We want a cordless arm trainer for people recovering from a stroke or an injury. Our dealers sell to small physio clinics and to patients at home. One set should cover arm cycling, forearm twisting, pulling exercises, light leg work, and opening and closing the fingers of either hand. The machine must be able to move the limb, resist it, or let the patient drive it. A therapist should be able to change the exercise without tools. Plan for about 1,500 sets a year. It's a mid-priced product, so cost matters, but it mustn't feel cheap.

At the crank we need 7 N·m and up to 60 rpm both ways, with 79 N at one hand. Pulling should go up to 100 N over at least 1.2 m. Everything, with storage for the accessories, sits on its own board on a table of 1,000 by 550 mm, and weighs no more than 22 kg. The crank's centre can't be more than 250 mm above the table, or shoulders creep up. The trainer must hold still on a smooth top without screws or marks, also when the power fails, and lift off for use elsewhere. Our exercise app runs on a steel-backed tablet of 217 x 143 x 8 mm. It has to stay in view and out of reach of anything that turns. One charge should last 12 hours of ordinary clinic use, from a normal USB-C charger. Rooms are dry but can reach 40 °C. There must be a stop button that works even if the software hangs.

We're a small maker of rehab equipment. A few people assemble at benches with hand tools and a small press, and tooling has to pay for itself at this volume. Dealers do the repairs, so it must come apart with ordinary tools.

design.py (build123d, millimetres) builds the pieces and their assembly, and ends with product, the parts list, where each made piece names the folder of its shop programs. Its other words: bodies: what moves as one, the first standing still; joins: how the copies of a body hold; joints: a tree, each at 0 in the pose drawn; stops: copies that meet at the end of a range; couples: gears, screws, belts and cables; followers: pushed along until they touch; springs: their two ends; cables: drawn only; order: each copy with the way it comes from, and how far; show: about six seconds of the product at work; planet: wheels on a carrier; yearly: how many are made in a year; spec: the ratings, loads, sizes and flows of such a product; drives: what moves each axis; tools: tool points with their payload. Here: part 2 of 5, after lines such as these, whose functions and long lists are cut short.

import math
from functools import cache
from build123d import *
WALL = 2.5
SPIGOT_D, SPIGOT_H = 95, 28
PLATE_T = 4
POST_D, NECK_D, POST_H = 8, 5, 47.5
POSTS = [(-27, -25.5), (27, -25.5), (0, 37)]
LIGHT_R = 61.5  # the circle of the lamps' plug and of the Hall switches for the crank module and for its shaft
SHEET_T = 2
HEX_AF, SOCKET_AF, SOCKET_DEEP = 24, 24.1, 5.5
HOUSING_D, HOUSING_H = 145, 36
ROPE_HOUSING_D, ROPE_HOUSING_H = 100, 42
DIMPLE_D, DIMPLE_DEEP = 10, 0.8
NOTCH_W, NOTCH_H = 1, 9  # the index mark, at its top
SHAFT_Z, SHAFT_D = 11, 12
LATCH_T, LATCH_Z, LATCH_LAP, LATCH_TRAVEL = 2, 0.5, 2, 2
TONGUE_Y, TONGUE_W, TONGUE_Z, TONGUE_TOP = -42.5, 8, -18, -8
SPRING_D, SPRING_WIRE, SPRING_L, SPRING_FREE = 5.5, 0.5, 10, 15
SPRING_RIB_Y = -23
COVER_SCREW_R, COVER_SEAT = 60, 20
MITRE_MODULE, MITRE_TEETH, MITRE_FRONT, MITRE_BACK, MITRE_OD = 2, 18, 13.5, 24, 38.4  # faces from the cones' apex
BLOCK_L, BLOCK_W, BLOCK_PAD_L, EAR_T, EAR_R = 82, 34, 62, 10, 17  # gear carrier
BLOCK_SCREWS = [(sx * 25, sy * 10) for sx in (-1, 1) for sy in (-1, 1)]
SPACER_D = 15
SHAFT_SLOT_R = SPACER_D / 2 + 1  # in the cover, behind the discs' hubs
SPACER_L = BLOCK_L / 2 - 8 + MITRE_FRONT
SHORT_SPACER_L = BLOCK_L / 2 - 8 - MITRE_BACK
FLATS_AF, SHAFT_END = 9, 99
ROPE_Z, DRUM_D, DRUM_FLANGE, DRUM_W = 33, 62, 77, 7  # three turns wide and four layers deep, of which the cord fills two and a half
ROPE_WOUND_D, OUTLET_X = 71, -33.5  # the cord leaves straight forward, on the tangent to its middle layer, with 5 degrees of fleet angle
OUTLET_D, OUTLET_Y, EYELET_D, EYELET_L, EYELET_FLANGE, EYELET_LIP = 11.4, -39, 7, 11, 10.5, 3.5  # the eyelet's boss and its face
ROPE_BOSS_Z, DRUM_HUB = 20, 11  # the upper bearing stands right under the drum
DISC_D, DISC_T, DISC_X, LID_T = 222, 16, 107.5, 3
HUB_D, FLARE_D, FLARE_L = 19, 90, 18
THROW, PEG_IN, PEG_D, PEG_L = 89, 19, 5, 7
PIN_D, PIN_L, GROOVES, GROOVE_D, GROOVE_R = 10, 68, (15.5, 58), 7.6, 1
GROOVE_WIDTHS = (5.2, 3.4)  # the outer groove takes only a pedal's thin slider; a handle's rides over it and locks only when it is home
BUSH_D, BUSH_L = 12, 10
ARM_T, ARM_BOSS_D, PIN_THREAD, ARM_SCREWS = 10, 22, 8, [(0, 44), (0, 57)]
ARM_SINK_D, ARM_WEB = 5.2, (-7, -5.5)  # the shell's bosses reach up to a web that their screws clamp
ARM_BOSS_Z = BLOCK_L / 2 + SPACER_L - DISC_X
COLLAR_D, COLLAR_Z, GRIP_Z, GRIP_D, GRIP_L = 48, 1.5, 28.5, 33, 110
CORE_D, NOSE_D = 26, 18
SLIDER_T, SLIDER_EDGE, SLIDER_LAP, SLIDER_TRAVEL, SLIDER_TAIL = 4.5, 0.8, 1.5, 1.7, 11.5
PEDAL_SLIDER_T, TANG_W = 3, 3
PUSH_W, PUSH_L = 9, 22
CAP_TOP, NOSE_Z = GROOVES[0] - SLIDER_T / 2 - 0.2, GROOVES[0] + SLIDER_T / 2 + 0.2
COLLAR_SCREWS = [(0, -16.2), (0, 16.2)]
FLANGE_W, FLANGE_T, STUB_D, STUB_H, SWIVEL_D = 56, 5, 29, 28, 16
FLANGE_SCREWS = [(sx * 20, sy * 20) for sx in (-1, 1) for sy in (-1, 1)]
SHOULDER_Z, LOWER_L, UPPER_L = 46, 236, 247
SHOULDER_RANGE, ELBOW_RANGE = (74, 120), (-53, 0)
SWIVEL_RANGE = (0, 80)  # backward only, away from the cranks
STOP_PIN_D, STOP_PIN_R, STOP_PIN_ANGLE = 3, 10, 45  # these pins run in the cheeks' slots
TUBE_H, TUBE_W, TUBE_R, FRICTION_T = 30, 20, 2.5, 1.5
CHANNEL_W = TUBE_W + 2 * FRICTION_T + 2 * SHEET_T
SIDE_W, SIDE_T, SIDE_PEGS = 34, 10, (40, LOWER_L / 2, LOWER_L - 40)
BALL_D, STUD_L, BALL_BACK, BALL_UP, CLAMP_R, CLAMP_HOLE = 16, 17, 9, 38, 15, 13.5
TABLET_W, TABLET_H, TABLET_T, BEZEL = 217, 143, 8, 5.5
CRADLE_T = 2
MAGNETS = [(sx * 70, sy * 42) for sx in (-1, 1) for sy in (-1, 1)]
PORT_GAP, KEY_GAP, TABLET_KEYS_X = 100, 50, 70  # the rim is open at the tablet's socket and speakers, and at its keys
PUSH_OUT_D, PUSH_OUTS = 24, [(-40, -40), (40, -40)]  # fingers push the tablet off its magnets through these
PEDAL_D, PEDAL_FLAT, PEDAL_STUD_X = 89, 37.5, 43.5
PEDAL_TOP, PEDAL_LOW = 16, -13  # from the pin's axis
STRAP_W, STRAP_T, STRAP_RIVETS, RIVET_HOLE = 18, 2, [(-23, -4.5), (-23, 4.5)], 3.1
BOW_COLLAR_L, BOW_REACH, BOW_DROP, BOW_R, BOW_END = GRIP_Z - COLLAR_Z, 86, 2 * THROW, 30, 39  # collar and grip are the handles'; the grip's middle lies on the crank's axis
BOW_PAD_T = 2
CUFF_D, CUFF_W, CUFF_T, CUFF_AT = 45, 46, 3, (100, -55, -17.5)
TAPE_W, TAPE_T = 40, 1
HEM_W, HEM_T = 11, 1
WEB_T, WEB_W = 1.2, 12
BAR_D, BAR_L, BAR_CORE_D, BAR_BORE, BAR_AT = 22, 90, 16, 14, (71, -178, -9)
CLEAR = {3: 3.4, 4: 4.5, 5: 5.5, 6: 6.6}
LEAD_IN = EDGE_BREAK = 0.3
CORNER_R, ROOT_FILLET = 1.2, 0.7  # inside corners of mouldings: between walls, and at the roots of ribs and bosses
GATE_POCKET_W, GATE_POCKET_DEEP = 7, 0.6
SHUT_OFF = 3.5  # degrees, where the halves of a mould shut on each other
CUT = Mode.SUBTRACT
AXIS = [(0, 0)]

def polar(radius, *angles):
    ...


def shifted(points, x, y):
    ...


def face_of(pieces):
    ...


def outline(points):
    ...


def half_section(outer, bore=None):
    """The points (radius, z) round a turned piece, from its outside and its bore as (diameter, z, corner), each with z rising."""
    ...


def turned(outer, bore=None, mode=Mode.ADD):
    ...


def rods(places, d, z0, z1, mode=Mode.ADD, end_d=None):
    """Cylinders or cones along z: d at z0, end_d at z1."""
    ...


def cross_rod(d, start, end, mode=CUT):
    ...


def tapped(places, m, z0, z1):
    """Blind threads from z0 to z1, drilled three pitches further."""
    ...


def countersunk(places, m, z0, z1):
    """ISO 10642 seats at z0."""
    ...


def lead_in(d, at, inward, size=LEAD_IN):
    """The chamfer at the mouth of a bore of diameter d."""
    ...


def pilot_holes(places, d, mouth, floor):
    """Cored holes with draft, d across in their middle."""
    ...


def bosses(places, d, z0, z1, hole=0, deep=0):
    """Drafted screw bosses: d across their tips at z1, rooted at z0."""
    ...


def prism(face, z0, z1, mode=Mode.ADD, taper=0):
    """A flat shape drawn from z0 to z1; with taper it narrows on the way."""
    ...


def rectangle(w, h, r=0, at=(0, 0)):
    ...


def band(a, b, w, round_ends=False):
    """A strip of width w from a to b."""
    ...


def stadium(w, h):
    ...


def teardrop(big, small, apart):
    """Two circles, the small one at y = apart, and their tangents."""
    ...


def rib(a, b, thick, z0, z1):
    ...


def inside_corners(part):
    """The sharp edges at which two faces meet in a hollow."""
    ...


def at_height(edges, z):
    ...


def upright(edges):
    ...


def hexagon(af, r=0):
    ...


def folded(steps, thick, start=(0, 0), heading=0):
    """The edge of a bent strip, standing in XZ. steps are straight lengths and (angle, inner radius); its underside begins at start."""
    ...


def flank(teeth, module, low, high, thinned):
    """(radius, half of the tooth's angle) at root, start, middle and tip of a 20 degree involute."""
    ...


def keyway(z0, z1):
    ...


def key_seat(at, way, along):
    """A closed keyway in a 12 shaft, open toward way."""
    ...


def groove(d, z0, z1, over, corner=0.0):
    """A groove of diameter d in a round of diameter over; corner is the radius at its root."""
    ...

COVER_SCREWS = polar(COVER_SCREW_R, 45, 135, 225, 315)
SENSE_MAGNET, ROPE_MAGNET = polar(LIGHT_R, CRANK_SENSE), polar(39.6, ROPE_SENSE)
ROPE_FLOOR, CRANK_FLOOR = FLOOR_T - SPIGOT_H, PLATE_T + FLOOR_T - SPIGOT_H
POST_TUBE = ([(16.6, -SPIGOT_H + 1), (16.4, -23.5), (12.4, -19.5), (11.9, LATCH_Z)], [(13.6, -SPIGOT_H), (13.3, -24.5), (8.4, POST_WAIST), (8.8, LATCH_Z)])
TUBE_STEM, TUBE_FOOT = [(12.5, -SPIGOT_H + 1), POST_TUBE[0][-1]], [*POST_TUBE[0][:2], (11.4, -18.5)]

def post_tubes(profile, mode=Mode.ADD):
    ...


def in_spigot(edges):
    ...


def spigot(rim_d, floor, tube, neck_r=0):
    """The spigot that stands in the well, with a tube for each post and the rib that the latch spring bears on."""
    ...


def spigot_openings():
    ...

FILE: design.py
def carrier_plate_outline(play=0.0):
    """Its notches bear on the feet of the posts' tubes; the front one leaves the release button's slot free."""
    with BuildSketch() as plan:
        Circle(SPIGOT_D / 2 - 3 + play)
        with Locations(*POSTS):
            Circle(8.7 - play, mode=CUT)
        add(rectangle(14 - 2 * play, 20 - 2 * play, 2 - play, (0, -SPIGOT_D / 2)), mode=CUT)
        fillet([v for v in plan.vertices() if math.hypot(v.X, v.Y) > SPIGOT_D / 2 - 3.1 and abs(v.Y) > 1], 1.5 + play)
    return plan.sketch


def make_carrier_plate(drilled=True):
    """The gear carrier is screwed to it, metal on metal, with the base's floor between them."""
    with BuildPart() as plate:
        prism(carrier_plate_outline(), 0, PLATE_T)
        rods(AXIS, 29.2, 0, PLATE_T, CUT)
        if drilled:
            countersunk(BLOCK_SCREWS, 4, 0, PLATE_T)
    return plate.part


def make_crank_base():
    with BuildPart() as base:
        add(spigot(HOUSING_D - 2 * WALL - 1, CRANK_FLOOR, POST_TUBE[0], CORNER_R))
        rods(COVER_SCREWS, 11, WALL, COVER_SEAT, end_d=10.4)
        fillet(at_height(inside_corners(base.part), WALL), CORNER_R)
        spigot_openings()
        for side in (-1, 1):  # tongues close the cover's slots under the shaft
            prism(rectangle(4, 2 * SHAFT_SLOT_R + 0.5, at=(side * (HOUSING_D / 2 - 2.5), 0)), 0, WALL)
        prism(carrier_plate_outline(0.14), -SPIGOT_H, PLATE_T - SPIGOT_H, CUT, 0.6)
        prism(rectangle(BLOCK_PAD_L + 0.4, BLOCK_W + 0.4, 0.5), -SPIGOT_H, CRANK_FLOOR, CUT)
        rods(COVER_SCREWS, 7.4, 0, COVER_SEAT - WALL, CUT, 6.8)
        rods(COVER_SCREWS, 3.2, 0, COVER_SEAT, CUT)
        rods(SENSE_MAGNET, 6.1, 1, WALL, CUT)
    return base.part


INPUT_SEAT, CROSS_SEAT = 23.99, 27.99  # M7 for 6901 and 6001 bearings
CROSS_SEATS = [(1, 8.2), (-1, 8)]  # side and depth: the left one takes the gear's thrust, the right one leaves room for the spacers' tolerance
INPUT_SEATS = [(INPUT_SEAT, -SPIGOT_H), (INPUT_SEAT, 6 - SPIGOT_H), (20.5, 6 - SPIGOT_H), (20.5, SHAFT_Z - MITRE_BACK - 6), (INPUT_SEAT, SHAFT_Z - MITRE_BACK - 6), (INPUT_SEAT, SHAFT_Z - MITRE_BACK)]


ROPE_SCREWS = polar(42.2, 10, 170)
ROPE_WALL = 2.2
ROPE_RIM_D = ROPE_HOUSING_D - 2 * ROPE_WALL - 0.4
ROPE_SEAT, ROPE_SEATS = 23.92, [(-SPIGOT_H, 6 - SPIGOT_H), (ROPE_BOSS_Z, ROPE_BOSS_Z - 6)]  # tighter, in plastic; mouth and floor


def make_rope_base(bored=True):
    (_, low), (_, high) = ROPE_SEATS
    with BuildPart() as base:
        add(spigot(ROPE_RIM_D, ROPE_FLOOR, TUBE_STEM))
        rods(AXIS, 29.6, ROPE_FLOOR, ROPE_BOSS_Z, end_d=28.7)
        for angle in (60, 120, 245, 295):  # these carry the rope's pull from the bearings to the wall
            rib(*polar(13, angle), *polar(46, angle), 2, ROPE_FLOOR, -1)
        fillet(in_spigot(inside_corners(base.part)), ROOT_FILLET - 0.1)
        post_tubes(TUBE_FOOT)
        spigot_openings()
        bosses(ROPE_MAGNET, 13.2, ROPE_FLOOR, 0, 8.8, -ROPE_FLOOR)
        rods(ROPE_MAGNET, 10.2, 0, -5, CUT, 10.1)
        rods(ROPE_SCREWS, 10.5, ROPE_FLOOR, COVER_SEAT, end_d=9.6)
        rods(ROPE_SCREWS, 6.9, -SPIGOT_H, COVER_SEAT - WALL, CUT, 6.05)
        rods(ROPE_SCREWS, 3.2, 0, COVER_SEAT, CUT)
        prism(rectangle(GATE_POCKET_W, 2 * GATE_POCKET_DEEP, at=(0, ROPE_RIM_D / 2)), 0, WALL, CUT)  # the gate's vestige stays clear of the cover in this
        rods(AXIS, 21.3, low, high, CUT, 22)
        for mouth, floor in ROPE_SEATS:
            rods(AXIS, ROPE_SEAT, mouth, floor, CUT) if bored else rods(AXIS, ROPE_SEAT - 0.4, mouth, floor, CUT, ROPE_SEAT - 0.6)
            lead_in(ROPE_SEAT, (0, 0, mouth), (0, 0, floor - mouth), 0.5)
    return base.part


def module_cover(d, height, wall):
    with BuildPart() as cover:
        turned([(d, 0), (d - height / 40, height, 2.5)])
        turned([(d - 2 * wall, 0), (d - 2 * wall - (height - WALL) / 40, height - WALL, 1)], mode=CUT)
    return cover.part


LATCH_ROOF = LATCH_Z + LATCH_T + 0.3


def shaft_slot():
    side, crown = [(x, y + SHAFT_Z, 0) for x, y in polar(SHAFT_SLOT_R, 180 - SHUT_OFF, SHUT_OFF)], (0, SHAFT_Z + SHAFT_SLOT_R, 0)
    foot = [(x + math.copysign(z * math.tan(math.radians(SHUT_OFF)), x), 0, 0) for x, z, _ in side]
    return Plane.YZ * face_of([(foot[0], None, foot[1]), (foot[1], None, side[1]), (side[1], crown, side[0]), (side[0], None, foot[0])])


def index_notch():
    foot = NOTCH_W / 2 + NOTCH_H * math.tan(math.radians(SHUT_OFF))  # its sides lean
    return Plane.XZ.offset(HOUSING_D / 2 - 4) * outline([(-foot, 0), (foot, 0), (NOTCH_W / 2, NOTCH_H, 0.4), (-NOTCH_W / 2, NOTCH_H, 0.4)])


def make_crank_cover():
    with BuildPart() as cover:
        add(module_cover(HOUSING_D, HOUSING_H, WALL))
        rods(POSTS, 12, HOUSING_H - WALL, LATCH_ROOF, end_d=11.3)  # these go over the posts' heads and keep the latch plate down
        rods(POSTS, 8.2, HOUSING_H - WALL, LATCH_ROOF, CUT, 8.9)
        extrude(shaft_slot(), HOUSING_D, both=True, mode=CUT)
        extrude(index_notch(), 5, mode=CUT)
        bosses(COVER_SCREWS, 6, HOUSING_H - WALL, COVER_SEAT, 2.4, 12.5)
    return cover.part


def outlet_room():
    """The eyelet's bore and the seat of its flange, which a side core forms."""
    with BuildPart() as room:
        add(Solid.make_cone(EYELET_D / 2 + 0.13, EYELET_D / 2 + 0.02, EYELET_L + 0.5, Plane((OUTLET_X, OUTLET_Y, ROPE_Z), z_dir=(0, 1, 0))))
        cross_rod(EYELET_FLANGE + 0.3, (OUTLET_X, OUTLET_Y, ROPE_Z), (OUTLET_X, OUTLET_Y - 10, ROPE_Z), Mode.ADD)
    return room.part


def make_rope_cover():
    roof = ROPE_HOUSING_H - WALL
    with BuildPart() as cover:
        add(module_cover(ROPE_HOUSING_D, ROPE_HOUSING_H, ROPE_WALL))
        rods(AXIS, DIMPLE_D, ROPE_HOUSING_H, ROPE_HOUSING_H - DIMPLE_DEEP, CUT, DIMPLE_D / 2)
        for angle in (40, 140, 205, 335):  # these stand on the base's rim
            rib(*polar(45.6, angle), *polar(48.6, angle), 2, roof, WALL)
        for angle in (80, 100, 238, 302):  # these keep the latch plate down and the rope on its drum
            rib(*polar(DRUM_FLANGE / 2 + 0.8, angle), *polar(48.6, angle), 2, roof, LATCH_ROOF)
        bosses(ROPE_SCREWS, 5.6, roof, COVER_SEAT)
        fillet(inside_corners(cover.part), ROOT_FILLET)
        pilot_holes(ROPE_SCREWS, 2.3, COVER_SEAT, roof - 1)
        with BuildPart():  # the outlet: a boss through the wall, tied to the roof
            prism(rectangle(OUTLET_D + 0.4, EYELET_L, at=(OUTLET_X, OUTLET_Y + EYELET_L / 2)), roof, ROPE_Z, taper=1)
            rods(AXIS, ROPE_HOUSING_D - 3.5, ROPE_Z, roof, Mode.INTERSECT)
        add(Solid.make_cone(OUTLET_D / 2 - 0.1, OUTLET_D / 2, EYELET_L - 0.2, Plane((OUTLET_X, OUTLET_Y, ROPE_Z), z_dir=(0, 1, 0))))
        add(outlet_room(), mode=CUT)
    return cover.part


LATCH_FRONT = TONGUE_Y + 2 * LATCH_T  # where the tongue's bend begins
TANG_ROOT = SPRING_RIB_Y - SPRING_L
LATCH_DROP = LATCH_Z - LATCH_T - TONGUE_Z


def latch_outline(tongue):
    """The flat plate; its tongue reaches forward to y = tongue."""
    side = [(TONGUE_W / 2, tongue), (TONGUE_W / 2, LATCH_FRONT + 2, 1), (20, LATCH_FRONT + 2, 4), (29, -34.2, 6), (34, -29.2, 6), (34, -20, 2), (30.5, -20, 1), (30.5, 25, 8), (8, 42.5, 4)]
    window = [(1.8, TANG_ROOT + SPRING_L - LATCH_TRAVEL), (1.8, TANG_ROOT), (3.9, TANG_ROOT), (3.9, -21.6), (24.5, -21.6, 5), (24.5, 19.5, 3)]  # the mitre gears turn in it
    with BuildSketch() as flat:
        add(outline(side + [(-x, *rest) for x, *rest in side[::-1]]))
        add(outline(window + [(-x, *rest) for x, *rest in window[::-1]]), mode=CUT)
        with Locations(*shifted(POSTS, 0, -LATCH_LAP)):
            Circle(NECK_D / 2 + LATCH_LAP, mode=CUT)
    return flat.sketch


def make_latch_plate():
    with BuildPart() as plate:
        prism(latch_outline(LATCH_FRONT), 0, LATCH_T)
        extrude(Rot(0, 0, -90) * folded([(-90, LATCH_T), LATCH_DROP], LATCH_T, (-LATCH_FRONT, 0)), TONGUE_W / 2, both=True)
    return plate.part


def coil_spring(d, wire, length):
    with BuildPart() as spring:
        turned([(d, 0), (d, length)], [(d - 2 * wire, 0), (d - 2 * wire, length)])
    return spring.part


def make_latch_spring():
    return coil_spring(SPRING_D, SPRING_WIRE, SPRING_L)


BLOCK_Z, BLOCK_FLOOR, BLOCK_TOP = PLATE_T - SPIGOT_H, SHAFT_Z - MITRE_BACK, SHAFT_Z + EAR_R


def make_gear_carrier():
    with BuildPart() as carrier:
        prism(rectangle(BLOCK_L, BLOCK_W, 2), CRANK_FLOOR, BLOCK_TOP)
        prism(rectangle(BLOCK_PAD_L, BLOCK_W), BLOCK_Z, CRANK_FLOOR)  # reaches through the base's floor
        prism(rectangle(BLOCK_L - 2 * EAR_T, BLOCK_W), BLOCK_FLOOR, BLOCK_TOP, CUT)
        rods(AXIS, 29, -SPIGOT_H, BLOCK_Z)
        turned(INPUT_SEATS, mode=CUT)
        lead_in(INPUT_SEAT, (0, 0, -SPIGOT_H), (0, 0, 1))
        lead_in(INPUT_SEAT, (0, 0, BLOCK_FLOOR), (0, 0, -1))
        cross_rod(24, (-BLOCK_L / 2, 0, SHAFT_Z), (BLOCK_L / 2, 0, SHAFT_Z))
        for side, deep in CROSS_SEATS:
            cross_rod(CROSS_SEAT, (side * BLOCK_L / 2, 0, SHAFT_Z), (side * (BLOCK_L / 2 - deep), 0, SHAFT_Z))
            lead_in(CROSS_SEAT, (side * BLOCK_L / 2, 0, SHAFT_Z), (-side, 0, 0))
        rods(BLOCK_SCREWS, 4, BLOCK_Z, BLOCK_FLOOR, CUT)
    return carrier.part


KEY_FROM_APEX = (MITRE_FRONT + MITRE_BACK) / 2
INPUT_CLIP, INPUT_KEY = SHAFT_Z - MITRE_FRONT, SHAFT_Z - KEY_FROM_APEX
DRUM_CLIP, DRUM_KEY = ROPE_BOSS_Z + DRUM_HUB, ROPE_BOSS_Z + DRUM_HUB / 2


def shaft_profile(clip):
    return [(27, -SPIGOT_H - 6, -0.5), (27, -SPIGOT_H - 1, -0.3), (15, -SPIGOT_H - 1), (15, -SPIGOT_H), (SHAFT_D, -SPIGOT_H), (SHAFT_D, clip + 2.5, -0.4)]


def module_shaft(clip, key):
    with BuildPart() as shaft:
        turned(shaft_profile(clip))
        prism(hexagon(HEX_AF), -SPIGOT_H - 6, ROPE_HOUSING_H, Mode.INTERSECT)
        groove(11.5, clip, clip + 1.1, SHAFT_D)  # DIN 471 12
        key_seat((0, 0, key), (1, 0, 0), (0, 0, 1))
    return shaft.part


def make_input_shaft():
    return module_shaft(INPUT_CLIP, INPUT_KEY)


def make_rope_shaft():
    return module_shaft(DRUM_CLIP, DRUM_KEY)


MITRE_BORE = SHAFT_D + 0.03

def make_mitre_gear(bore=MITRE_BORE):
    """Straight bevel teeth that run to the apex at the origin; a web closes them at the back."""
    cone = MITRE_MODULE * MITRE_TEETH / math.sqrt(2)
    side = flank(MITRE_TEETH * math.sqrt(2), MITRE_MODULE, cone - 1.2 * MITRE_MODULE, cone + 1.3 * MITRE_MODULE, 0.08)

    def gap(z):
        spots = []
        for s in (1, -1):
            for r, a in side[::s]:
                spots.append(Vector(z * r / (2 * cone - r), 0, z).rotate(Axis.Z, s * (180 / MITRE_TEETH - math.degrees(a) * math.sqrt(2))))
        return face_of([(spots[a], None if (b - a) % 8 == 1 else spots[a + 1], spots[b]) for a, b in ((0, 1), (1, 3), (3, 4), (4, 6), (6, 7), (7, 0))])

    with BuildPart() as gear:
        turned([(22, MITRE_FRONT), (26.6, 11.4), (MITRE_OD, 16.4), (MITRE_OD, MITRE_BACK - 1), (SPACER_D, MITRE_BACK - 1), (SPACER_D, MITRE_BACK)],
               [(bore, MITRE_FRONT), (bore, MITRE_BACK)])
        space = Solid.make_loft([gap(10).outer_wire(), gap(MITRE_BACK - 3.5).outer_wire()], ruled=True)
        with PolarLocations(0, MITRE_TEETH):
            add(space, mode=CUT)
        keyway(10, MITRE_BACK)
        for z, way in ((MITRE_FRONT, 1), (MITRE_BACK, -1)) if bore == MITRE_BORE else ():
            lead_in(bore, (0, 0, z), (0, 0, way))
    return gear.part


CROSS_SHAFT, CROSS_TAP = [(SHAFT_D, -SHAFT_END, -0.5), (SHAFT_D, SHAFT_END, -0.5)], 13
FLATS_FROM = BLOCK_L / 2 + SPACER_L - 0.5
INDEX_D, INDEX_T, INDEX_SEAT = 5, 2, 5.4  # this magnet passes a Hall switch once a turn, and so homes the cranks


def make_cross_shaft():
    with BuildPart() as shaft:
        turned(CROSS_SHAFT)
        for end in (-1, 1):
            tapped(AXIS, 6, end * SHAFT_END, end * (SHAFT_END - CROSS_TAP))
            for side in (-1, 1):
                prism(rectangle(SHAFT_D, 4, at=(0, side * (FLATS_AF / 2 + 2))), end * FLATS_FROM, end * SHAFT_END, CUT)
        key_seat((0, 0, KEY_FROM_APEX), (1, 0, 0), (0, 0, 1))
        cross_rod(INDEX_D + 0.2, (INDEX_SEAT, 0, LIGHT_R), (SHAFT_D, 0, LIGHT_R))
    return shaft.part


def spacer_profile(length):
    return [(SPACER_D, 0), (SPACER_D, length)], [(SHAFT_D + 0.2, 0), (SHAFT_D + 0.2, length)]


def make_long_spacer():
    with BuildPart() as spacer:
        turned(*spacer_profile(SPACER_L))
    return spacer.part


def make_index_spacer():
    with BuildPart() as spacer:
        turned(*spacer_profile(SPACER_L))
        cross_rod(INDEX_D + 1, (0, 0, LIGHT_R - BLOCK_L / 2), (SPACER_D, 0, LIGHT_R - BLOCK_L / 2))
    return spacer.part


def make_short_spacer():
    with BuildPart() as spacer:
        turned(*spacer_profile(SHORT_SPACER_L))
    return spacer.part


DRUM_LOW, DRUM_HIGH = ROPE_Z - DRUM_W / 2, ROPE_Z + DRUM_W / 2
DRUM_CHEEK, DRUM_HUB_D = 1.5, 24
DRUM = ([(SPACER_D, ROPE_BOSS_Z), (SPACER_D, ROPE_BOSS_Z + 1), (DRUM_HUB_D, ROPE_BOSS_Z + 1, -0.4), (DRUM_HUB_D, DRUM_LOW - DRUM_CHEEK),
         (DRUM_FLANGE, DRUM_LOW - DRUM_CHEEK, -0.4), (DRUM_FLANGE, DRUM_HIGH + DRUM_CHEEK, -0.4)],
        [(MITRE_BORE, ROPE_BOSS_Z, -LEAD_IN), (MITRE_BORE, DRUM_CLIP), (DRUM_D - 7, DRUM_CLIP), (DRUM_D - 7, DRUM_HIGH + DRUM_CHEEK, -0.5)])
DRUM_ANCHOR = DRUM_HIGH - 2


def make_rope_drum():
    with BuildPart() as drum:
        turned(*DRUM)
        groove(DRUM_D, DRUM_LOW, DRUM_HIGH, DRUM_FLANGE)
        keyway(ROPE_BOSS_Z, DRUM_CLIP)
        cross_rod(2.5, (DRUM_D / 2 - 5, 0, DRUM_ANCHOR), (DRUM_D / 2 + 1, 0, DRUM_ANCHOR))  # the rope is knotted inside
    return drum.part


# ================================================================ cranks: z = 0 is the disc's outer face, y points to the pin
def dish(wall):
    """The section of the disc's inner side, from the hub's tip over the flare to the rounded rim."""
    tip, rim = -DISC_T - FLARE_L, DISC_D / 2 - wall
    hub = HUB_D / 2 - 0.68 * wall
    with BuildSketch(Plane.XZ) as section:
        with BuildLine():
            FilletPolyline((FLARE_D / 2, wall - DISC_T), (rim - 0.25, wall - DISC_T), (rim, -LID_T), radius=10 - wall)
            Polyline((rim, -LID_T), (0, -LID_T), (0, tip), (hub, tip))
            Bezier((hub, tip), (hub + 0.4, tip + 0.6 * (FLARE_L + wall)), (FLARE_D / 2 - 0.55 * (FLARE_D / 2 - hub), wall - DISC_T), (FLARE_D / 2, wall - DISC_T))
        make_face()
    return section.sketch


def make_disc_shell():
    floor = WALL - DISC_T
    with BuildPart() as shell:
        revolve(dish(0), Axis.Z)
        revolve(dish(WALL), Axis.Z, mode=CUT)
        for angle in range(135, 450, 45):
            rib(*polar(FLARE_D / 2 + 1, angle), *polar(DISC_D / 2 - 11, angle), 1.4, floor - 0.3, -2.3)
        bosses(ARM_SCREWS, 4.6, floor - 0.5, ARM_WEB[0], 1.8, 6.5)
    return shell.part


def make_disc_lid():
    with BuildPart() as lid:
        turned([(DISC_D - 5.4, -5), (DISC_D - 5.3, -LID_T), (DISC_D, -LID_T), (DISC_D - 0.1, 0, 2.5)])
        turned([(DISC_D - 8.4, -5), (DISC_D - 8.6, -2.2)], mode=CUT)
        rods([(0, THROW)], 15.5, -LID_T, 0, CUT)
        rods([(0, THROW - PEG_IN)], PEG_D + 0.4, -LID_T, 0, CUT)
        rods(AXIS, 5.5, -LID_T, 0, CUT)  # a key reaches the crank's screw through this
    return lid.part


def arm_outline():
    return teardrop(14, 11, THROW)


def double_d():
    """The arm's bore: the shaft's round, between its two flats."""
    half = math.degrees(math.asin((FLATS_AF / 2 + 0.03) / (MITRE_BORE / 2)))
    a, b, c, d = polar(MITRE_BORE / 2, -half, half, 180 - half, 180 + half)
    return face_of([(a, (MITRE_BORE / 2, 0), b), (b, None, c), (c, (-MITRE_BORE / 2, 0), d), (d, None, a)])


ARM_SEAT, ARM_WASHER_D = SHAFT_END - DISC_X + 0.5, 19


def make_crank_arm():
    with BuildPart() as arm:
        prism(arm_outline(), -LID_T - ARM_T, -LID_T)
        rods(AXIS, ARM_BOSS_D, ARM_BOSS_Z, -LID_T - ARM_T)
        prism(double_d(), ARM_BOSS_Z, 0, CUT)
        rods(AXIS, MITRE_BORE + 2 * LEAD_IN, ARM_BOSS_Z, ARM_BOSS_Z + 2, CUT, MITRE_BORE + 2 * LEAD_IN - 4)
        rods(AXIS, ARM_WASHER_D, ARM_SEAT, 0, CUT)
        rods([(0, THROW)], PIN_THREAD, -LID_T - ARM_T, 0, CUT)  # M8 x 1; the pin goes in with thread lock
        rods([(0, THROW - PEG_IN)], PEG_D - 0.02, -LID_T - ARM_T, 0, CUT)  # the peg is pressed through until it stands on the press's bed
        lead_in(PEG_D - 0.02, (0, THROW - PEG_IN, -LID_T), (0, 0, -1))
        rods(ARM_SCREWS, 2.5, -LID_T - ARM_T, 0, CUT)
        rods(ARM_SCREWS, ARM_SINK_D, -LID_T - ARM_T, ARM_WEB[0], CUT)
        rods(ARM_SCREWS, ARM_SINK_D, ARM_WEB[1], 0, CUT)
    return arm.part


PIN_HEX = 14
CRANK_PIN = [(PIN_THREAD, -LID_T - ARM_T, -0.7), (PIN_THREAD, -LID_T), (15.2, -LID_T), (15.2, 0), (PIN_D - 0.04, 0), (PIN_D - 0.04, PIN_L, 2)]


def make_crank_pin():
    with BuildPart() as pin:
        turned(CRANK_PIN)
        prism(hexagon(PIN_HEX), -20, PIN_L, Mode.INTERSECT)
        groove(6.6, -LID_T - 2, -LID_T, PIN_THREAD)  # thread relief
        for z, width in zip(GROOVES, GROOVE_WIDTHS):  # steep flanks, so that a pull can't lift the latch
            groove(GROOVE_D, z - width / 2, z + width / 2, PIN_D, GROOVE_R)
    return pin.part


# ================================================================ handles: on the pin's axis, with the button toward -x
COLLAR_MID_WALL = [(COLLAR_D - 2, COLLAR_Z), (COLLAR_D - 2.6, 22.8), (35.5, 24.4), (34, GRIP_Z - 1.2)]


def button_window():
    return Plane.YZ.offset(-14) * rectangle(PUSH_L + 0.5, PUSH_W + 0.5, 0.6, (0, GROOVES[0]))


def make_handle_collar():
    with BuildPart() as collar:
        turned([(COLLAR_D, COLLAR_Z, 0.8), (COLLAR_D - 0.6, 23.3, 2), (37.5, 25.2), (35.5, GRIP_Z, 0.8)], [(NOSE_D + 0.05, COLLAR_Z), (NOSE_D + 0.05, NOSE_Z), (NOSE_D + 0.3, GRIP_Z)])
        turned([(COLLAR_D - 4, COLLAR_Z), (COLLAR_D - 4.55, 21.6, 0.6), (34, 23.5), (32.4, GRIP_Z - 2.3, 0.5)], [(0, COLLAR_Z), (0, NOSE_Z), (22, NOSE_Z), (22.3, GRIP_Z - 2.3, 0.5)], CUT)
        with BuildPart():
            bosses(COLLAR_SCREWS, 5.6, GRIP_Z - 2, CAP_TOP, 2.4, 11)
            turned(COLLAR_MID_WALL, mode=Mode.INTERSECT)
        extrude(button_window(), -12, mode=CUT)
    return collar.part


SLIDER_W = 2 * COLLAR_SCREWS[1][1] - 6.1
PUSH_BACK = math.sqrt(21**2 - (PUSH_L / 2) ** 2)  # the button's inner corners


def latch_eye(thick):
    """The hole in a slider; its edges are rounded, to clear the root of the groove that it drops into."""
    d, half = PIN_D + 1, thick / 2
    profile = [(d + 3, -half - 1), (d + 3, -half), (d, -half, SLIDER_EDGE), (d, half, SLIDER_EDGE), (d + 3, half), (d + 3, half + 1)]
    revolve(Pos(-SLIDER_LAP, 0) * (Plane.XZ * outline(half_section(profile))), Axis((-SLIDER_LAP, 0, 0), (0, 0, 1)), mode=CUT)


def make_handle_latch():
    with BuildPart() as latch:
        with BuildSketch(Plane.XY.offset(-SLIDER_T / 2)):
            Circle(21.75)
            add(outline([(-30, -SLIDER_W / 2), (SLIDER_TAIL, -SLIDER_W / 2, 6), (SLIDER_TAIL, SLIDER_W / 2, 6), (-30, SLIDER_W / 2)]), mode=Mode.INTERSECT)
        extrude(amount=SLIDER_T)
        prism(rectangle(4, TANG_W, at=(SLIDER_TAIL + 2, 0)), -TANG_W / 2, TANG_W / 2)  # carries the spring
        latch_eye(SLIDER_T)
        with BuildPart():  # the button
            turned([(COLLAR_D + 1.4, -PUSH_W / 2, 0.5), (COLLAR_D + 1.6, 0), (COLLAR_D + 1.4, PUSH_W / 2, 0.5)], [(42.2, -PUSH_W / 2), (42, 0), (42.2, PUSH_W / 2)])
            flanks = [(s * (PUSH_L / 2 - 0.1), -PUSH_W / 2) for s in (-1, 1)] + [(PUSH_L / 2, 0), *[(s * (PUSH_L / 2 - 0.1), PUSH_W / 2) for s in (1, -1)], (-PUSH_L / 2, 0)]
            extrude(Plane.YZ * outline(flanks), -COLLAR_D, mode=Mode.INTERSECT)
    return latch.part


CAP_PLATE_T = 2.5


def make_collar_cap():
    with BuildPart() as cap:
        rods(AXIS, COLLAR_D - 4.7, -CAP_PLATE_T, 0)
        prism(rectangle(20, 50, at=(SLIDER_TRAVEL - PUSH_BACK - 10, 0)), -CAP_PLATE_T, 0, CUT)  # the button stops on this edge
        prism(rectangle(20, SPRING_D + 0.6, 1, (SLIDER_TAIL + 9.5, 0)), -1.3, 0, CUT)  # beds the spring
        rods(AXIS, PIN_D + 0.6, -CAP_PLATE_T, 0, CUT)
        rods(COLLAR_SCREWS, 3.2, -CAP_PLATE_T, 0, CUT)
    return cap.part


CORE_END, BUSH_SEAT = GRIP_Z + GRIP_L - 3.5, 54
HANDLE_CORE = ([(NOSE_D, NOSE_Z, -0.5), (NOSE_D, GRIP_Z), (CORE_D, GRIP_Z, -0.3), (CORE_D, CORE_END, -1)], [(BUSH_D, NOSE_Z, -0.5), (BUSH_D, BUSH_SEAT), (10.5, BUSH_SEAT), (10.5, 57), (21, 57), (21, CORE_END)])


def make_handle_core():
    with BuildPart() as core:
        turned(*HANDLE_CORE)
    return core.part


def make_handle_grip():
    with BuildPart() as grip:
        turned([(GRIP_D, 0, 0.5), (GRIP_D, GRIP_L, 2.5)])
        turned([(CORE_D, 0), (CORE_D, CORE_END - GRIP_Z, 1)], mode=CUT)
    return grip.part


# ================================================================ tablet arm
SWIVEL_POCKET, SWIVEL_SEAT, KNUCKLE_COLLAR = 8, 22, 24
SWIVEL_PIN_Z, SWIVEL_PIN_L = 25.7, 16  # it stands out backward, in a notch of the stub's rim
SWIVEL_ENDS = [90 + a for a in SWIVEL_RANGE]


def make_arm_base():
    with BuildPart() as base:
        prism(rectangle(FLANGE_W, FLANGE_W, 6), 0, FLANGE_T)
        chamfer(base.edges().filter_by(Plane.XY), EDGE_BREAK)
        turned([(STUB_D, FLANGE_T), (STUB_D, STUB_H, -EDGE_BREAK)])
        rods(AXIS, SWIVEL_D + 2, 0, STUB_H, CUT)
        rods(AXIS, KNUCKLE_COLLAR + 0.6, SWIVEL_SEAT, STUB_H, CUT)
        with BuildSketch(Plane.XY.offset(SWIVEL_PIN_Z - 2)):
            add(outline(AXIS + polar(STUB_D, *SWIVEL_ENDS)))
            for end in polar(STUB_D, *SWIVEL_ENDS):
                add(band((0, 0), end, STOP_PIN_D))
        extrude(amount=STUB_H, mode=CUT)
        rods(AXIS, 25, 0, SWIVEL_POCKET, CUT)  # for the swivel's screw
        rods(FLANGE_SCREWS, CLEAR[4], 0, FLANGE_T, CUT)
        rods(FLANGE_SCREWS, 8.1, FLANGE_T, FLANGE_T - 1.8, CUT, CLEAR[4])
    return base.part


KNUCKLE_R = 13  # its z = 0 is the shoulder's axis
SPOT_D, SPOT_Y = 4, 7  # a flat for the drill of the stop pin's hole to start on
KNUCKLE_SEAT, KNUCKLE_END, KNUCKLE_CONE = SWIVEL_SEAT + 1 - SHOULDER_Z, SWIVEL_POCKET + 0.2 - SHOULDER_Z, STUB_H + 0.5 - SHOULDER_Z
KNUCKLE = [(SWIVEL_D, KNUCKLE_END, -0.5), (SWIVEL_D, KNUCKLE_SEAT), (KNUCKLE_COLLAR, KNUCKLE_SEAT, -0.3), (KNUCKLE_COLLAR, KNUCKLE_CONE), (17, KNUCKLE_CONE + 5.5), (17, -KNUCKLE_R + 2),
           (2 * KNUCKLE_R, -6.5, 5), (2 * KNUCKLE_R, KNUCKLE_R, 11)]


def make_arm_knuckle():
    with BuildPart() as knuckle:
        turned(KNUCKLE)
        for side in (-1, 1):
            prism(rectangle(40, 10, at=(0, side * (TUBE_W / 2 + 5))), -KNUCKLE_R, KNUCKLE_R, CUT)
        cross_rod(5.3, (0, -15, 0), (0, 15, 0))
        x, z = polar(STOP_PIN_R, STOP_PIN_ANGLE)[0]
        cross_rod(STOP_PIN_D - 0.02, (x, -15, z), (x, 15, z))
        cross_rod(SPOT_D, (x, -15, z), (x, -SPOT_Y, z))
        cross_rod(STOP_PIN_D - 0.02, (0, -15, SWIVEL_PIN_Z - SHOULDER_Z), (0, 15, SWIVEL_PIN_Z - SHOULDER_Z))
        tapped(AXIS, 5, KNUCKLE_END, KNUCKLE_END + 11)
    return knuckle.part


WEB_FROM, WEB_TOP = 22, SIDE_W / 2 - 1.5  # the links run along x from their first pivot, which lies along y
CHEEK_TOP = WEB_TOP - 2 * SHEET_T


def link_cheek():
    with BuildSketch() as cheek:
        add(outline([(-14, -WEB_TOP, 12), (LOWER_L + 14, -WEB_TOP, 12), (LOWER_L + 14, CHEEK_TOP - 1.5, 10), (LOWER_L - WEB_FROM, CHEEK_TOP - 1.5, 1.4), (LOWER_L - WEB_FROM, CHEEK_TOP),
                     (WEB_FROM, CHEEK_TOP), (WEB_FROM, CHEEK_TOP - 1.5, 1.4), (-14, CHEEK_TOP - 1.5, 10)]))
        with Locations((0, 0), (LOWER_L, 0)):
            Circle(2.65, mode=CUT)
        with Locations((SIDE_PEGS[1], 0)):
            Circle(1.5, mode=CUT)
        with Locations(*[(x, 0) for x in SIDE_PEGS[::2]]):  # slots, so that the covers' outer pegs find their place
            SlotOverall(4.5, 3, mode=CUT)
        for x, (low, high) in ((0, [STOP_PIN_ANGLE - a for a in SHOULDER_RANGE[::-1]]), (LOWER_L, ELBOW_RANGE)):
            with Locations((x, 0)):
                SlotArc(Edge.make_three_point_arc(*polar(STOP_PIN_R, low + 0.6, (low + high) / 2, high - 0.6)), STOP_PIN_D + 0.3, mode=CUT)
    return cheek.sketch


def make_lower_link():
    with BuildPart() as link:
        for side in (-1, 1):
            extrude(Plane.XZ.offset(side * (CHANNEL_W - SHEET_T) / 2) * link_cheek(), SHEET_T / 2, both=True)
        web = folded([(-90, SHEET_T), CHANNEL_W - 4 * SHEET_T, (-90, SHEET_T)], SHEET_T, (SHEET_T - CHANNEL_W / 2, CHEEK_TOP), 90)
        extrude(Pos(LOWER_L / 2, 0, 0) * Rot(0, 0, 90) * web, LOWER_L / 2 - WEB_FROM, both=True)
    return link.part


COVER_WALL, COVER_MAGNETS = 1.5, [(LOWER_L / 2 + s * 45, 0) for s in (-1, 1)]


def make_link_cover():
    """Pegs place it and magnets hold it, so that it comes off when a pivot's friction is to be set."""
    floor = SIDE_T - COVER_WALL
    with BuildPart() as cover:
        prism(band((0, 0), (LOWER_L, 0), SIDE_W, True), 0, SIDE_T, taper=1)
        fillet(cover.edges().group_by(Axis.Z)[-1], 3)
        with BuildPart(mode=CUT) as room:
            prism(band((0, 0), (LOWER_L, 0), SIDE_W - 2 * COVER_WALL, True), 0, floor, taper=1)
            fillet(room.edges().group_by(Axis.Z)[-1], 1.5)
        for x in SIDE_PEGS:
            rib((x, 1.2 - SIDE_W / 2), (x, SIDE_W / 2 - 1.2), 1.2, floor, 0)
        rods([(x, 0) for x in SIDE_PEGS], 3.1, floor, 0, end_d=2.8)
        bosses(COVER_MAGNETS, 12.5, floor, 0, 9.6, floor)
        fillet(inside_corners(cover.part), COVER_WALL / 3)
        rods([(x, 0) for x in SIDE_PEGS], 2.8, 0, -SHEET_T)
        rods(COVER_MAGNETS, 10.1, 0, 3, CUT)
    return cover.part


def make_upper_link():
    with BuildPart() as link:
        for inset, mode in ((0, Mode.ADD), (SHEET_T, CUT)):
            extrude(Plane.YZ.offset(-TUBE_H) * rectangle(TUBE_W - 2 * inset, TUBE_H - 2 * inset, TUBE_R - inset), UPPER_L + 2 * TUBE_H, mode=mode)
        extrude(Plane.XZ * band((0, 0), (UPPER_L, 0), TUBE_H, True), TUBE_W, both=True, mode=Mode.INTERSECT)
        for x in (0, UPPER_L):
            cross_rod(5.3, (x, -TUBE_W, 0), (x, TUBE_W, 0))
        cross_rod(STOP_PIN_D - 0.02, (STOP_PIN_R, -TUBE_W, 0), (STOP_PIN_R, TUBE_W, 0))
    return link.part


PLUG_FROM = 5.5  # from the bolt's axis


def make_link_plug():
    with BuildPart() as plug:  # closes each end of the tube
        for inset, mode in ((0, Mode.ADD), (1.5, CUT)):
            with BuildPart(mode=mode):
                prism(rectangle(TUBE_H - 2 * (SHEET_T + inset) - 0.2, TUBE_W - 2 * (SHEET_T + inset) - 0.2, 0.6), PLUG_FROM, TUBE_H / 2, taper=0.5)
                cross_rod(TUBE_H - 2 * inset, (0, -TUBE_W, 0), (0, TUBE_W, 0), Mode.INTERSECT)
    return plug.part


BALL_NECK, STUD_TAP = 8, 7
TUBE_SPACER = tuple([(d, 0), (d, TUBE_W - 2 * SHEET_T - 0.15)] for d in (10, 5.3))  # keeps a bolt from crushing the tube


def make_tube_spacer():
    with BuildPart() as spacer:
        turned(*TUBE_SPACER)
    return spacer.part


BALL_TURN = BALL_D / 2 * math.tan(math.radians(24))  # the neck leaves the ball at 48 degrees
BALL_STUD = [(12, -STUD_L, -0.3), (12, 3 - STUD_L), (BALL_NECK, 5 - STUD_L, 1), (BALL_NECK, -BALL_TURN - (BALL_D - BALL_NECK) / 2 / math.tan(math.radians(48)), 1),
             (BALL_D, -BALL_TURN, BALL_D / 2), (BALL_D, BALL_D / 2, BALL_D / 2)]


def make_ball_stud():
    with BuildPart() as stud:
        turned(BALL_STUD)
        tapped(AXIS, 5, -STUD_L, STUD_TAP - STUD_L)
    return stud.part


CLAMP_SCREWS = polar(CLAMP_R, 90, 210, 330)
CLAMP_BACK = math.sqrt((BALL_D / 2) ** 2 - (CLAMP_HOLE / 2) ** 2)  # from the ball's middle
CLAMP_SEAT = 0.4 - BALL_BACK - CLAMP_BACK  # the bosses end short of the clamp, so that it squeezes the ball


def make_ball_clamp():
    with BuildPart() as clamp:
        prism(outline([(x, y, 5) for x, y in polar(CLAMP_R + 10, 90, 210, 330)]), -SHEET_T, 0)
        rods(AXIS, CLAMP_HOLE, -SHEET_T, 0, CUT)
        rods(CLAMP_SCREWS, 3.2, -SHEET_T, 0, CUT)
    return clamp.part


def rim_gaps():
    return [rectangle(10, PORT_GAP, at=(TABLET_W / 2, 0)), rectangle(KEY_GAP, 10, at=(TABLET_KEYS_X, -TABLET_H / 2))]


def make_cradle():
    with BuildPart() as cradle:
        prism(rectangle(TABLET_W + 3.7, TABLET_H + 3.7, 6), CRADLE_T + TABLET_T, 0, taper=1)
        fillet(cradle.edges().group_by(Axis.Z)[0], 1.5)
        prism(rectangle(TABLET_W + 0.7, TABLET_H + 0.7, 4.5), CRADLE_T + TABLET_T, CRADLE_T, CUT, 1)
        fillet(inside_corners(cradle.part), CRADLE_T / 2)
        for gap in rim_gaps():
            prism(gap, CRADLE_T + TABLET_T, CRADLE_T, CUT, 5)
        rods(PUSH_OUTS, PUSH_OUT_D, 0, CRADLE_T, CUT)
        rods(MAGNETS, 9.6, 0, -WALL)
        rods([(0, BALL_UP)], 16.4, 0, -5, end_d=16.2)
        bosses(shifted(CLAMP_SCREWS, 0, BALL_UP), 6, 0, CLAMP_SEAT)
        fillet(at_height(inside_corners(cradle.part), 0), ROOT_FILLET)
        rods(MAGNETS, 6.1, CRADLE_T, CRADLE_T - 3, CUT)
        rods([(0, BALL_UP)], 11, 0, -5, CUT, 11.2)
        for a, b in zip(polar(7.6, 90, 210, 330), polar(CLAMP_R - 2.5, 90, 210, 330)):  # so that the clamp doesn't bow the plate
            rib(*shifted([a, b], 0, BALL_UP), 1.4, 0, -4.6)
        with Locations((0, BALL_UP, -BALL_BACK)):
            Sphere(BALL_D / 2, mode=CUT)
        pilot_holes(shifted(CLAMP_SCREWS, 0, BALL_UP), 2.4, CLAMP_SEAT, CLAMP_SEAT + 12)
    return cradle.part


# ================================================================ accessories
# Pedals and forearm handle: z = 0 is the joint between their halves, and the crank's pin lies along x.
# Each locks by a sprung slider with a button on its hidden side
CATCH_W, CATCH_SEAT, CATCH_BUTTON_W, CATCH_BUTTON_LIP = 17, -10.5, 11, 1.5
CATCH_SPRING_D, CATCH_SPRING_WIRE, CATCH_SPRING_L, CATCH_SPRING_FREE = 3, 0.35, 6.5, 9
PEDAL_FLUSH, PEDAL_ROOF = -16.5, 13.5  # where the button lies when it is pressed, and where the spring bears
BOW_FLUSH, BOW_ROOF = -COLLAR_D / 2, 20.5
SHELL_SEAT = -3  # under the heads of the screws that close them


def catch_slider(thick, flush, roof):
    """It slides along its x, from the button to the spring."""
    out, tail, notch = flush - SLIDER_TRAVEL, roof - SLIDER_TRAVEL - 0.1, CATCH_SPRING_D / 2 + 0.2
    side = [(out + 1, CATCH_BUTTON_W / 2 - 0.6), (CATCH_SEAT, CATCH_BUTTON_W / 2 - 0.6, 0.3), (CATCH_SEAT, CATCH_W / 2, 0.5), (3, CATCH_W / 2, 2), (7.5, 4, 2), (tail, 4, 0.5), (tail, notch),
            (roof - CATCH_SPRING_L, notch)]
    with BuildPart() as latch:
        prism(outline(side + [(x, -y, *corner) for x, y, *corner in side[::-1]]), -thick / 2, thick / 2)
        for way in (-1, 1):
            prism(rectangle(3, CATCH_BUTTON_W, 0.5, (out + 1.5, 0)), 0, way * (thick / 2 + CATCH_BUTTON_LIP), taper=1)
        latch_eye(thick)
    return latch.part


def make_pin_latch():
    return catch_slider(PEDAL_SLIDER_T, PEDAL_FLUSH, PEDAL_ROOF)


def make_forearm_latch():
    return catch_slider(SLIDER_T, BOW_FLUSH, BOW_ROOF)


def make_button_spring():
    return coil_spring(CATCH_SPRING_D, CATCH_SPRING_WIRE, CATCH_SPRING_L)


def catch_guide(x, thick, grow=0.0):
    """The slot for the slider, or the socket round it."""
    return rectangle(thick + 0.55 + 2 * grow, CATCH_W + 0.55 + 2 * grow, grow / 2, (x, 0))


def catch_window(x, thick, grow=0.0):
    return rectangle(thick + 2 * CATCH_BUTTON_LIP + 0.7 + 2 * grow, CATCH_BUTTON_W + 0.7 + 2 * grow, 0.6 + grow, (x, 0))


def screw_seats(places, outside):
    rods(places, 3.2, 0, SHELL_SEAT, CUT)
    rods(places, 6, SHELL_SEAT, outside, CUT, 6.3)


def pedal_outline(inset):
    with BuildSketch() as plan:
        Circle(PEDAL_D / 2 - inset)
        add(rectangle(PEDAL_FLAT + PEDAL_STUD_X - 2 * inset, PEDAL_D + 2, at=((PEDAL_STUD_X - PEDAL_FLAT) / 2, 0)), mode=Mode.INTERSECT)
        fillet(plan.vertices(), 10 - inset)
    return plan.sketch


PEDAL_GAP = PEG_L + 1.5  # from the disc, so that the pedal turns past the peg
PEDAL_DETENT, PEDAL_END = GROOVES[1] - PEDAL_GAP - PEDAL_FLAT, PIN_L + 0.3 - PEDAL_GAP - PEDAL_FLAT
PEDAL_BUSHES, PEDAL_SCREWS = (-28, -5.5), [(x, s * 23) for x in (-18.3, 22) for s in (-1, 1)]
STUD_NECK, STUD_BASE_T = 4, 1


def pedal_half(height, boss_root, boss_tip):
    """A shell with saddles for the bushes, screw bosses and a stop for the pin's tip."""
    floor = height - math.copysign(WALL, height)
    with BuildPart() as half:
        prism(pedal_outline(0), 0, height, taper=1)
        fillet(half.edges().group_by(Axis.Z)[-1 if height > 0 else 0], 2)
        prism(pedal_outline(WALL), 0, floor, CUT, 1)
        with BuildPart():
            for x in [start + end for start in PEDAL_BUSHES for end in (0.3, BUSH_L - 0.3)]:
                rib((x, -PEDAL_D / 2), (x, PEDAL_D / 2), 2.8, floor, 0)
            prism(pedal_outline(WALL / 2), 0, floor, Mode.INTERSECT)
        rib((PEDAL_END + 0.9, -8), (PEDAL_END + 0.9, 8), 2, floor, 0)
        if height > 0:
            prism(catch_guide(PEDAL_DETENT, PEDAL_SLIDER_T, 2), floor, 0, taper=0.6)
        rods(PEDAL_SCREWS, boss_root, floor, 0, end_d=boss_tip)
        fillet(upright(inside_corners(half.part)), CORNER_R)
        fillet(inside_corners(half.part), CORNER_R - 0.2)
        cross_rod(PIN_D + 0.6, (-PEDAL_FLAT - 1, 0, 0), (PEDAL_END - 1, 0, 0))
        for x in PEDAL_BUSHES:
            cross_rod(BUSH_D, (x, 0, 0), (x + BUSH_L, 0, 0))
        cross_rod(STUD_NECK, (PEDAL_STUD_X - 4, 0, 0), (PEDAL_STUD_X + 1, 0, 0))
    return half.part


def make_pedal():
    with BuildPart() as pedal:
        add(pedal_half(PEDAL_TOP, 6.5, 6.2))
        with BuildSketch(Plane.XY.offset(PEDAL_TOP)):
            for y in (s * (20 + 4 * k) for k in range(8) for s in (-1, 1)):
                with BuildLine():
                    SagittaArc((-50, y), (50, y), -math.copysign(9, y))
                trace(line_width=1.6)
            add(pedal_outline(3.5), mode=Mode.INTERSECT)
        extrude(amount=0.8, dir=(0, 0, 1))
        prism(catch_guide(PEDAL_DETENT, PEDAL_SLIDER_T), 0, PEDAL_ROOF, CUT, 0.6)
        pilot_holes(PEDAL_SCREWS, 2.4, 0, PEDAL_TOP - WALL)
        rods(STRAP_RIVETS, RIVET_HOLE, PEDAL_TOP - WALL, PEDAL_TOP, CUT)
        rods(STRAP_RIVETS, 5.6, PEDAL_TOP - WALL, PEDAL_TOP - WALL - CORNER_R, CUT)  # flat seats for the rivets' tails
    return pedal.part


def make_pedal_base():
    with BuildPart() as base:
        add(pedal_half(PEDAL_LOW, 10.3, 10))
        prism(catch_window(PEDAL_DETENT, PEDAL_SLIDER_T, 2.2), PEDAL_LOW, PEDAL_FLUSH, taper=3)
        prism(catch_window(PEDAL_DETENT, PEDAL_SLIDER_T), 0, PEDAL_FLUSH, CUT, 0.6)
        screw_seats(PEDAL_SCREWS, PEDAL_LOW)
    return base.part


# The strap is turned half round: its x runs toward the pedal's flat side. It is drawn on its tightest hole; on the last it arches 57 over the tread.
STRAP_START, STRAP_FOOT, STRAP_BEND, STRAP_RISE, STRAP_ARCH = 15, 14, 2, 2.5, 26
STRAP_HOLES, STRAP_PITCH, STRAP_TIP, STRAP_SLOT = 5, 11, 9.5, (4.2, 7)
STRAP_SIDE = PEDAL_STUD_X + STUD_BASE_T
STRAP_END = (STRAP_SLOT[1] - STRAP_SLOT[0]) / 2 - (STRAP_HOLES - 1) * STRAP_PITCH - STRAP_TIP
PEDAL_STRAP = [STRAP_FOOT, (90, STRAP_BEND), STRAP_RISE, (90, STRAP_ARCH), STRAP_START + STRAP_FOOT + STRAP_BEND + STRAP_SIDE - 2 * STRAP_ARCH, (90, STRAP_ARCH),
               PEDAL_TOP + STRAP_T + STRAP_BEND + STRAP_RISE - STRAP_END]

def make_pedal_strap():
    with BuildPart() as strap:
        extrude(folded(PEDAL_STRAP, STRAP_T, (STRAP_START, PEDAL_TOP)), STRAP_W / 2, both=True)
        rods([(-x, y) for x, y in STRAP_RIVETS], RIVET_HOLE, PEDAL_TOP, PEDAL_TOP + STRAP_T, CUT)
        for k in range(STRAP_HOLES):
            extrude(Plane.YZ.offset(-STRAP_SIDE) * Pos(0, STRAP_END + STRAP_TIP + k * STRAP_PITCH) * stadium(*STRAP_SLOT), 2 * STRAP_T, both=True, mode=CUT)
    return strap.part


BOW_WALL, BOW_FACE_T, BOW_RIBS = 2.5, 4, (31, 50)  # the collar's face takes the crank's pin and peg, and two ribs bear on the pin
BOW_DETENT = GROOVES[0] - COLLAR_Z
BOW_DOWEL = [(BOW_REACH, -BOW_DROP / 2)]
BOW_SCREWS = [(BOW_DETENT, -16), (BOW_DETENT, 16), *shifted(polar(BOW_R, 45), BOW_REACH - BOW_R, -BOW_R), *shifted(polar(BOW_R, -45), BOW_REACH - BOW_R, BOW_R - BOW_DROP)]


def bow(inset, face=0.0):
    """The whole forearm handle, less inset all round and less face at the collar's face, which is at x = 0."""
    r, collar, bend = GRIP_D / 2 - inset, COLLAR_D / 2 - inset, BOW_REACH - BOW_R
    step = (BOW_DROP - GRIP_L) / 2 - inset * 0.6
    with BuildPart() as body:
        revolve(outline([(face + 0.01, 0), (face + 0.5, collar, 0.8), (BOW_COLLAR_L - inset, collar, 0.8), (BOW_COLLAR_L - inset + 0.4, r), (bend, r), (bend, 0)]), Axis.X)
        leg = [(0, -BOW_R), (r, -BOW_R), (r, -step), (r - BOW_PAD_T, -step - 0.1), (r - BOW_PAD_T, step - BOW_DROP + 0.1), (r, step - BOW_DROP), (r, BOW_R - BOW_DROP), (0, BOW_R - BOW_DROP)]
        revolve(Pos(BOW_REACH, 0) * outline(leg), Axis((BOW_REACH, 0, 0), (0, 1, 0)))
        revolve(Pos(0, -BOW_DROP) * outline([(BOW_END + inset, 0), (BOW_END + inset + 0.4, r, 1), (bend, r), (bend, 0)]), Axis((0, -BOW_DROP, 0), (1, 0, 0)))
        for y, centre, way in ((0, -BOW_R, -1), (-BOW_DROP, BOW_R - BOW_DROP, 1)):
            revolve(Face(Wire.make_circle(r, Plane((bend, y, 0), x_dir=(0, 1, 0), z_dir=(1, 0, 0)))), Axis((bend, centre, 0), (0, 0, way)), 90)
    return body.part


def bow_pin_room():
    return Solid.make_cylinder(PIN_D / 2 + 0.1, PIN_L, Plane.YZ.offset(-1))


def bow_peg_room():
    """The crank's peg locks the grip across the crank's axis."""
    return Solid.make_cylinder(PEG_D / 2 + 0.1, PEG_L, Plane((-1, -PEG_IN, 0), z_dir=(1, 0, 0)))


def bow_half(side):
    far, boss = side * COLLAR_D / 2, 8.1 - 1.6 * side
    with BuildPart() as half:
        add(bow(0))
        add(bow(BOW_WALL, BOW_FACE_T), mode=CUT)
        with BuildPart():
            for x in BOW_RIBS:
                rib((x, -GRIP_D / 2), (x, GRIP_D / 2), 2.6, side * GRIP_D / 2, 0)
            rods(BOW_DOWEL, 5.2 + 0.8 * side, far, 0, end_d=4.6 + 0.8 * side)
            rods(BOW_SCREWS, boss + 0.5, far, 0, end_d=boss)
            for x, y in BOW_SCREWS[:2]:  # ties each of the collar's bosses to the wall and to the slider's socket
                rib((x, math.copysign(CATCH_W / 2 + 1, y)), (x, math.copysign(COLLAR_D / 2, y)), 3, far, 0)
            prism(catch_guide(BOW_DETENT, SLIDER_T, 2.3), far, 0, taper=0.6) if side > 0 else prism(catch_window(BOW_DETENT, SLIDER_T, 3.4), far, CATCH_SEAT, taper=0.6)
            add(bow(1, 1), mode=Mode.INTERSECT)
        split(bisect_by=Plane.XY, keep=Keep.TOP if side > 0 else Keep.BOTTOM)
        fillet(inside_corners(half.part).filter_by(lambda edge: side > 0 or (edge @ 0.5).X > BOW_COLLAR_L), ROOT_FILLET)
        add(bow_pin_room(), mode=CUT)
        add(bow_peg_room(), mode=CUT)
    return half.part


def make_forearm_front():
    with BuildPart() as half:
        add(bow_half(1))
        with BuildPart(mode=CUT):
            prism(catch_guide(BOW_DETENT, SLIDER_T, 0.05), 0, BOW_ROOF, taper=0.5)
            add(bow(BOW_WALL - 0.1, BOW_FACE_T), mode=Mode.INTERSECT)
        rods(BOW_DOWEL + BOW_SCREWS, 2.55, 0, 12, CUT, 2.3)
    return half.part


def make_forearm_back():
    with BuildPart() as half:
        add(bow_half(-1))
        rods(BOW_DOWEL, 2.3, 0, 2.5)
        prism(catch_window(BOW_DETENT, SLIDER_T, 0.1), 0, BOW_FLUSH - 1, CUT, 0.6)
        screw_seats(BOW_SCREWS, BOW_FLUSH)
    return half.part


def make_forearm_pad():
    with BuildPart() as pad:
        skin, seat, end = -GRIP_D / 2, BOW_PAD_T - GRIP_D / 2, GRIP_L / 2 - 0.15
        revolve(outline([(skin, -end), (seat, -end, ROOT_FILLET), (seat, end, ROOT_FILLET), (skin, end)]), Axis.Y, 180)
    return pad.part


# The cuff is a strip of loop fabric 300 long, rolled up in the tray; round an ankle its inner end laps over and closes by the hook tape.
CUFF_FLAT, CUFF_STEP, CUFF_TURNS = 3, (CUFF_T + 0.5) / 2, (180, 180, 180, 180, 270)
CUFF_R = (CUFF_D - CUFF_FLAT + CUFF_STEP) / 2 - CUFF_T
ANKLE_CUFF = [step for k, angle in enumerate(CUFF_TURNS) for step in (CUFF_FLAT, (angle, CUFF_R - k * CUFF_STEP))]
CUFF_START = (-(CUFF_FLAT + CUFF_STEP) / 2, -CUFF_R - CUFF_T)
HOOK_TAPE, TAPE_START = [CUFF_FLAT, (250, ANKLE_CUFF[-1][1] - TAPE_T)], (CUFF_START[0], -ANKLE_CUFF[-1][1])

CUFF_HEM, HEM_START = [CUFF_FLAT, (180, CUFF_R + CUFF_T), CUFF_FLAT, (150, CUFF_R + CUFF_T - CUFF_STEP)], (CUFF_START[0], CUFF_START[1] - HEM_T)


def make_ankle_cuff():
    with BuildPart() as cuff:
        extrude(folded(ANKLE_CUFF, CUFF_T, CUFF_START), CUFF_W / 2, both=True)
    return cuff.part


def make_hook_tape():
    with BuildPart() as tape:
        extrude(folded(HOOK_TAPE, TAPE_T, TAPE_START), TAPE_W / 2, both=True)
    return tape.part


def make_cuff_hem():
    with BuildPart() as hem:
        extrude(folded(CUFF_HEM, HEM_T, HEM_START), HEM_W / 2, both=True)
    return hem.part


EYE_R, EYE_SLOPE, TAB_HALF, TAB_W = 1.7, 45, 7, 20


def eye(gap):
    """Webbing that turns round a ring and comes back to gap from itself."""
    slope = math.radians(EYE_SLOPE)
    return [(180 + EYE_SLOPE, EYE_R), (2 * EYE_R - gap - (EYE_R + 2 * WEB_T) * (1 - math.cos(slope))) / math.sin(slope), (-EYE_SLOPE, WEB_T), 8]


RING_TAB = [2 * TAB_HALF, *eye(0.05)]


def make_ring_tab():
    with BuildPart() as tab:
        extrude(folded(RING_TAB, WEB_T, (-TAB_HALF, 0)), TAB_W / 2, both=True)
    return tab.part


def make_bar_core():
    with BuildPart() as core:
        turned([(BAR_CORE_D, -BAR_L / 2), (BAR_CORE_D, BAR_L / 2)], [(BAR_BORE, -BAR_L / 2), (BAR_BORE, BAR_L / 2)])
    return core.part


def make_bar_foam():
    with BuildPart() as foam:
        turned([(BAR_D, -BAR_L / 2), (BAR_D, BAR_L / 2)], [(BAR_CORE_D, -BAR_L / 2), (BAR_CORE_D, BAR_L / 2)])
    return foam.part


# The sling starts at the apex, runs down its left side and through the bar, and ends in a loop round the ring.
SLING_LEAN, SLING_BEND, SLING_LOW, SLING_NECK, SLING_RISE = 30, 1.5, 2.95, 8, 8
SLING_START, SLING_MID = -WEB_T - 0.05, SLING_BEND + WEB_T / 2
SLING_SIDE = (BAR_L / 2 + 0.3 + SLING_MID - WEB_T / 2 - 2 * SLING_MID * (1 - math.cos(math.radians(SLING_LEAN)))) / math.sin(math.radians(SLING_LEAN))
SLING_TOP = SLING_LOW + SLING_MID + SLING_RISE + 2 * SLING_MID * math.sin(math.radians(SLING_LEAN)) + SLING_SIDE * math.cos(math.radians(SLING_LEAN)) + SLING_NECK
SLING = [SLING_NECK, (-SLING_LEAN, SLING_BEND), SLING_SIDE, (SLING_LEAN, SLING_BEND), SLING_RISE, (90, SLING_BEND), BAR_L + 0.7, (90, SLING_BEND), SLING_RISE, (SLING_LEAN, SLING_BEND),
         SLING_SIDE, (-SLING_LEAN, SLING_BEND), SLING_NECK + 4, *eye(WEB_T + 0.15)]


def make_bar_sling():
    with BuildPart() as sling:
        extrude(folded(SLING, WEB_T, (SLING_START, SLING_TOP), -90), WEB_W / 2, both=True)
    return sling.part


def digit_sides(tip, root, width):
    """The two corners of a finger's tip, going round anticlockwise, and the way that it points."""
    way = (Vector(*tip) - Vector(*root)).normalized()
    end, across = Vector(*tip) + way * width / 2, way.rotate(Axis.Z, -90) * width / 2
    return end + across, end - across, way
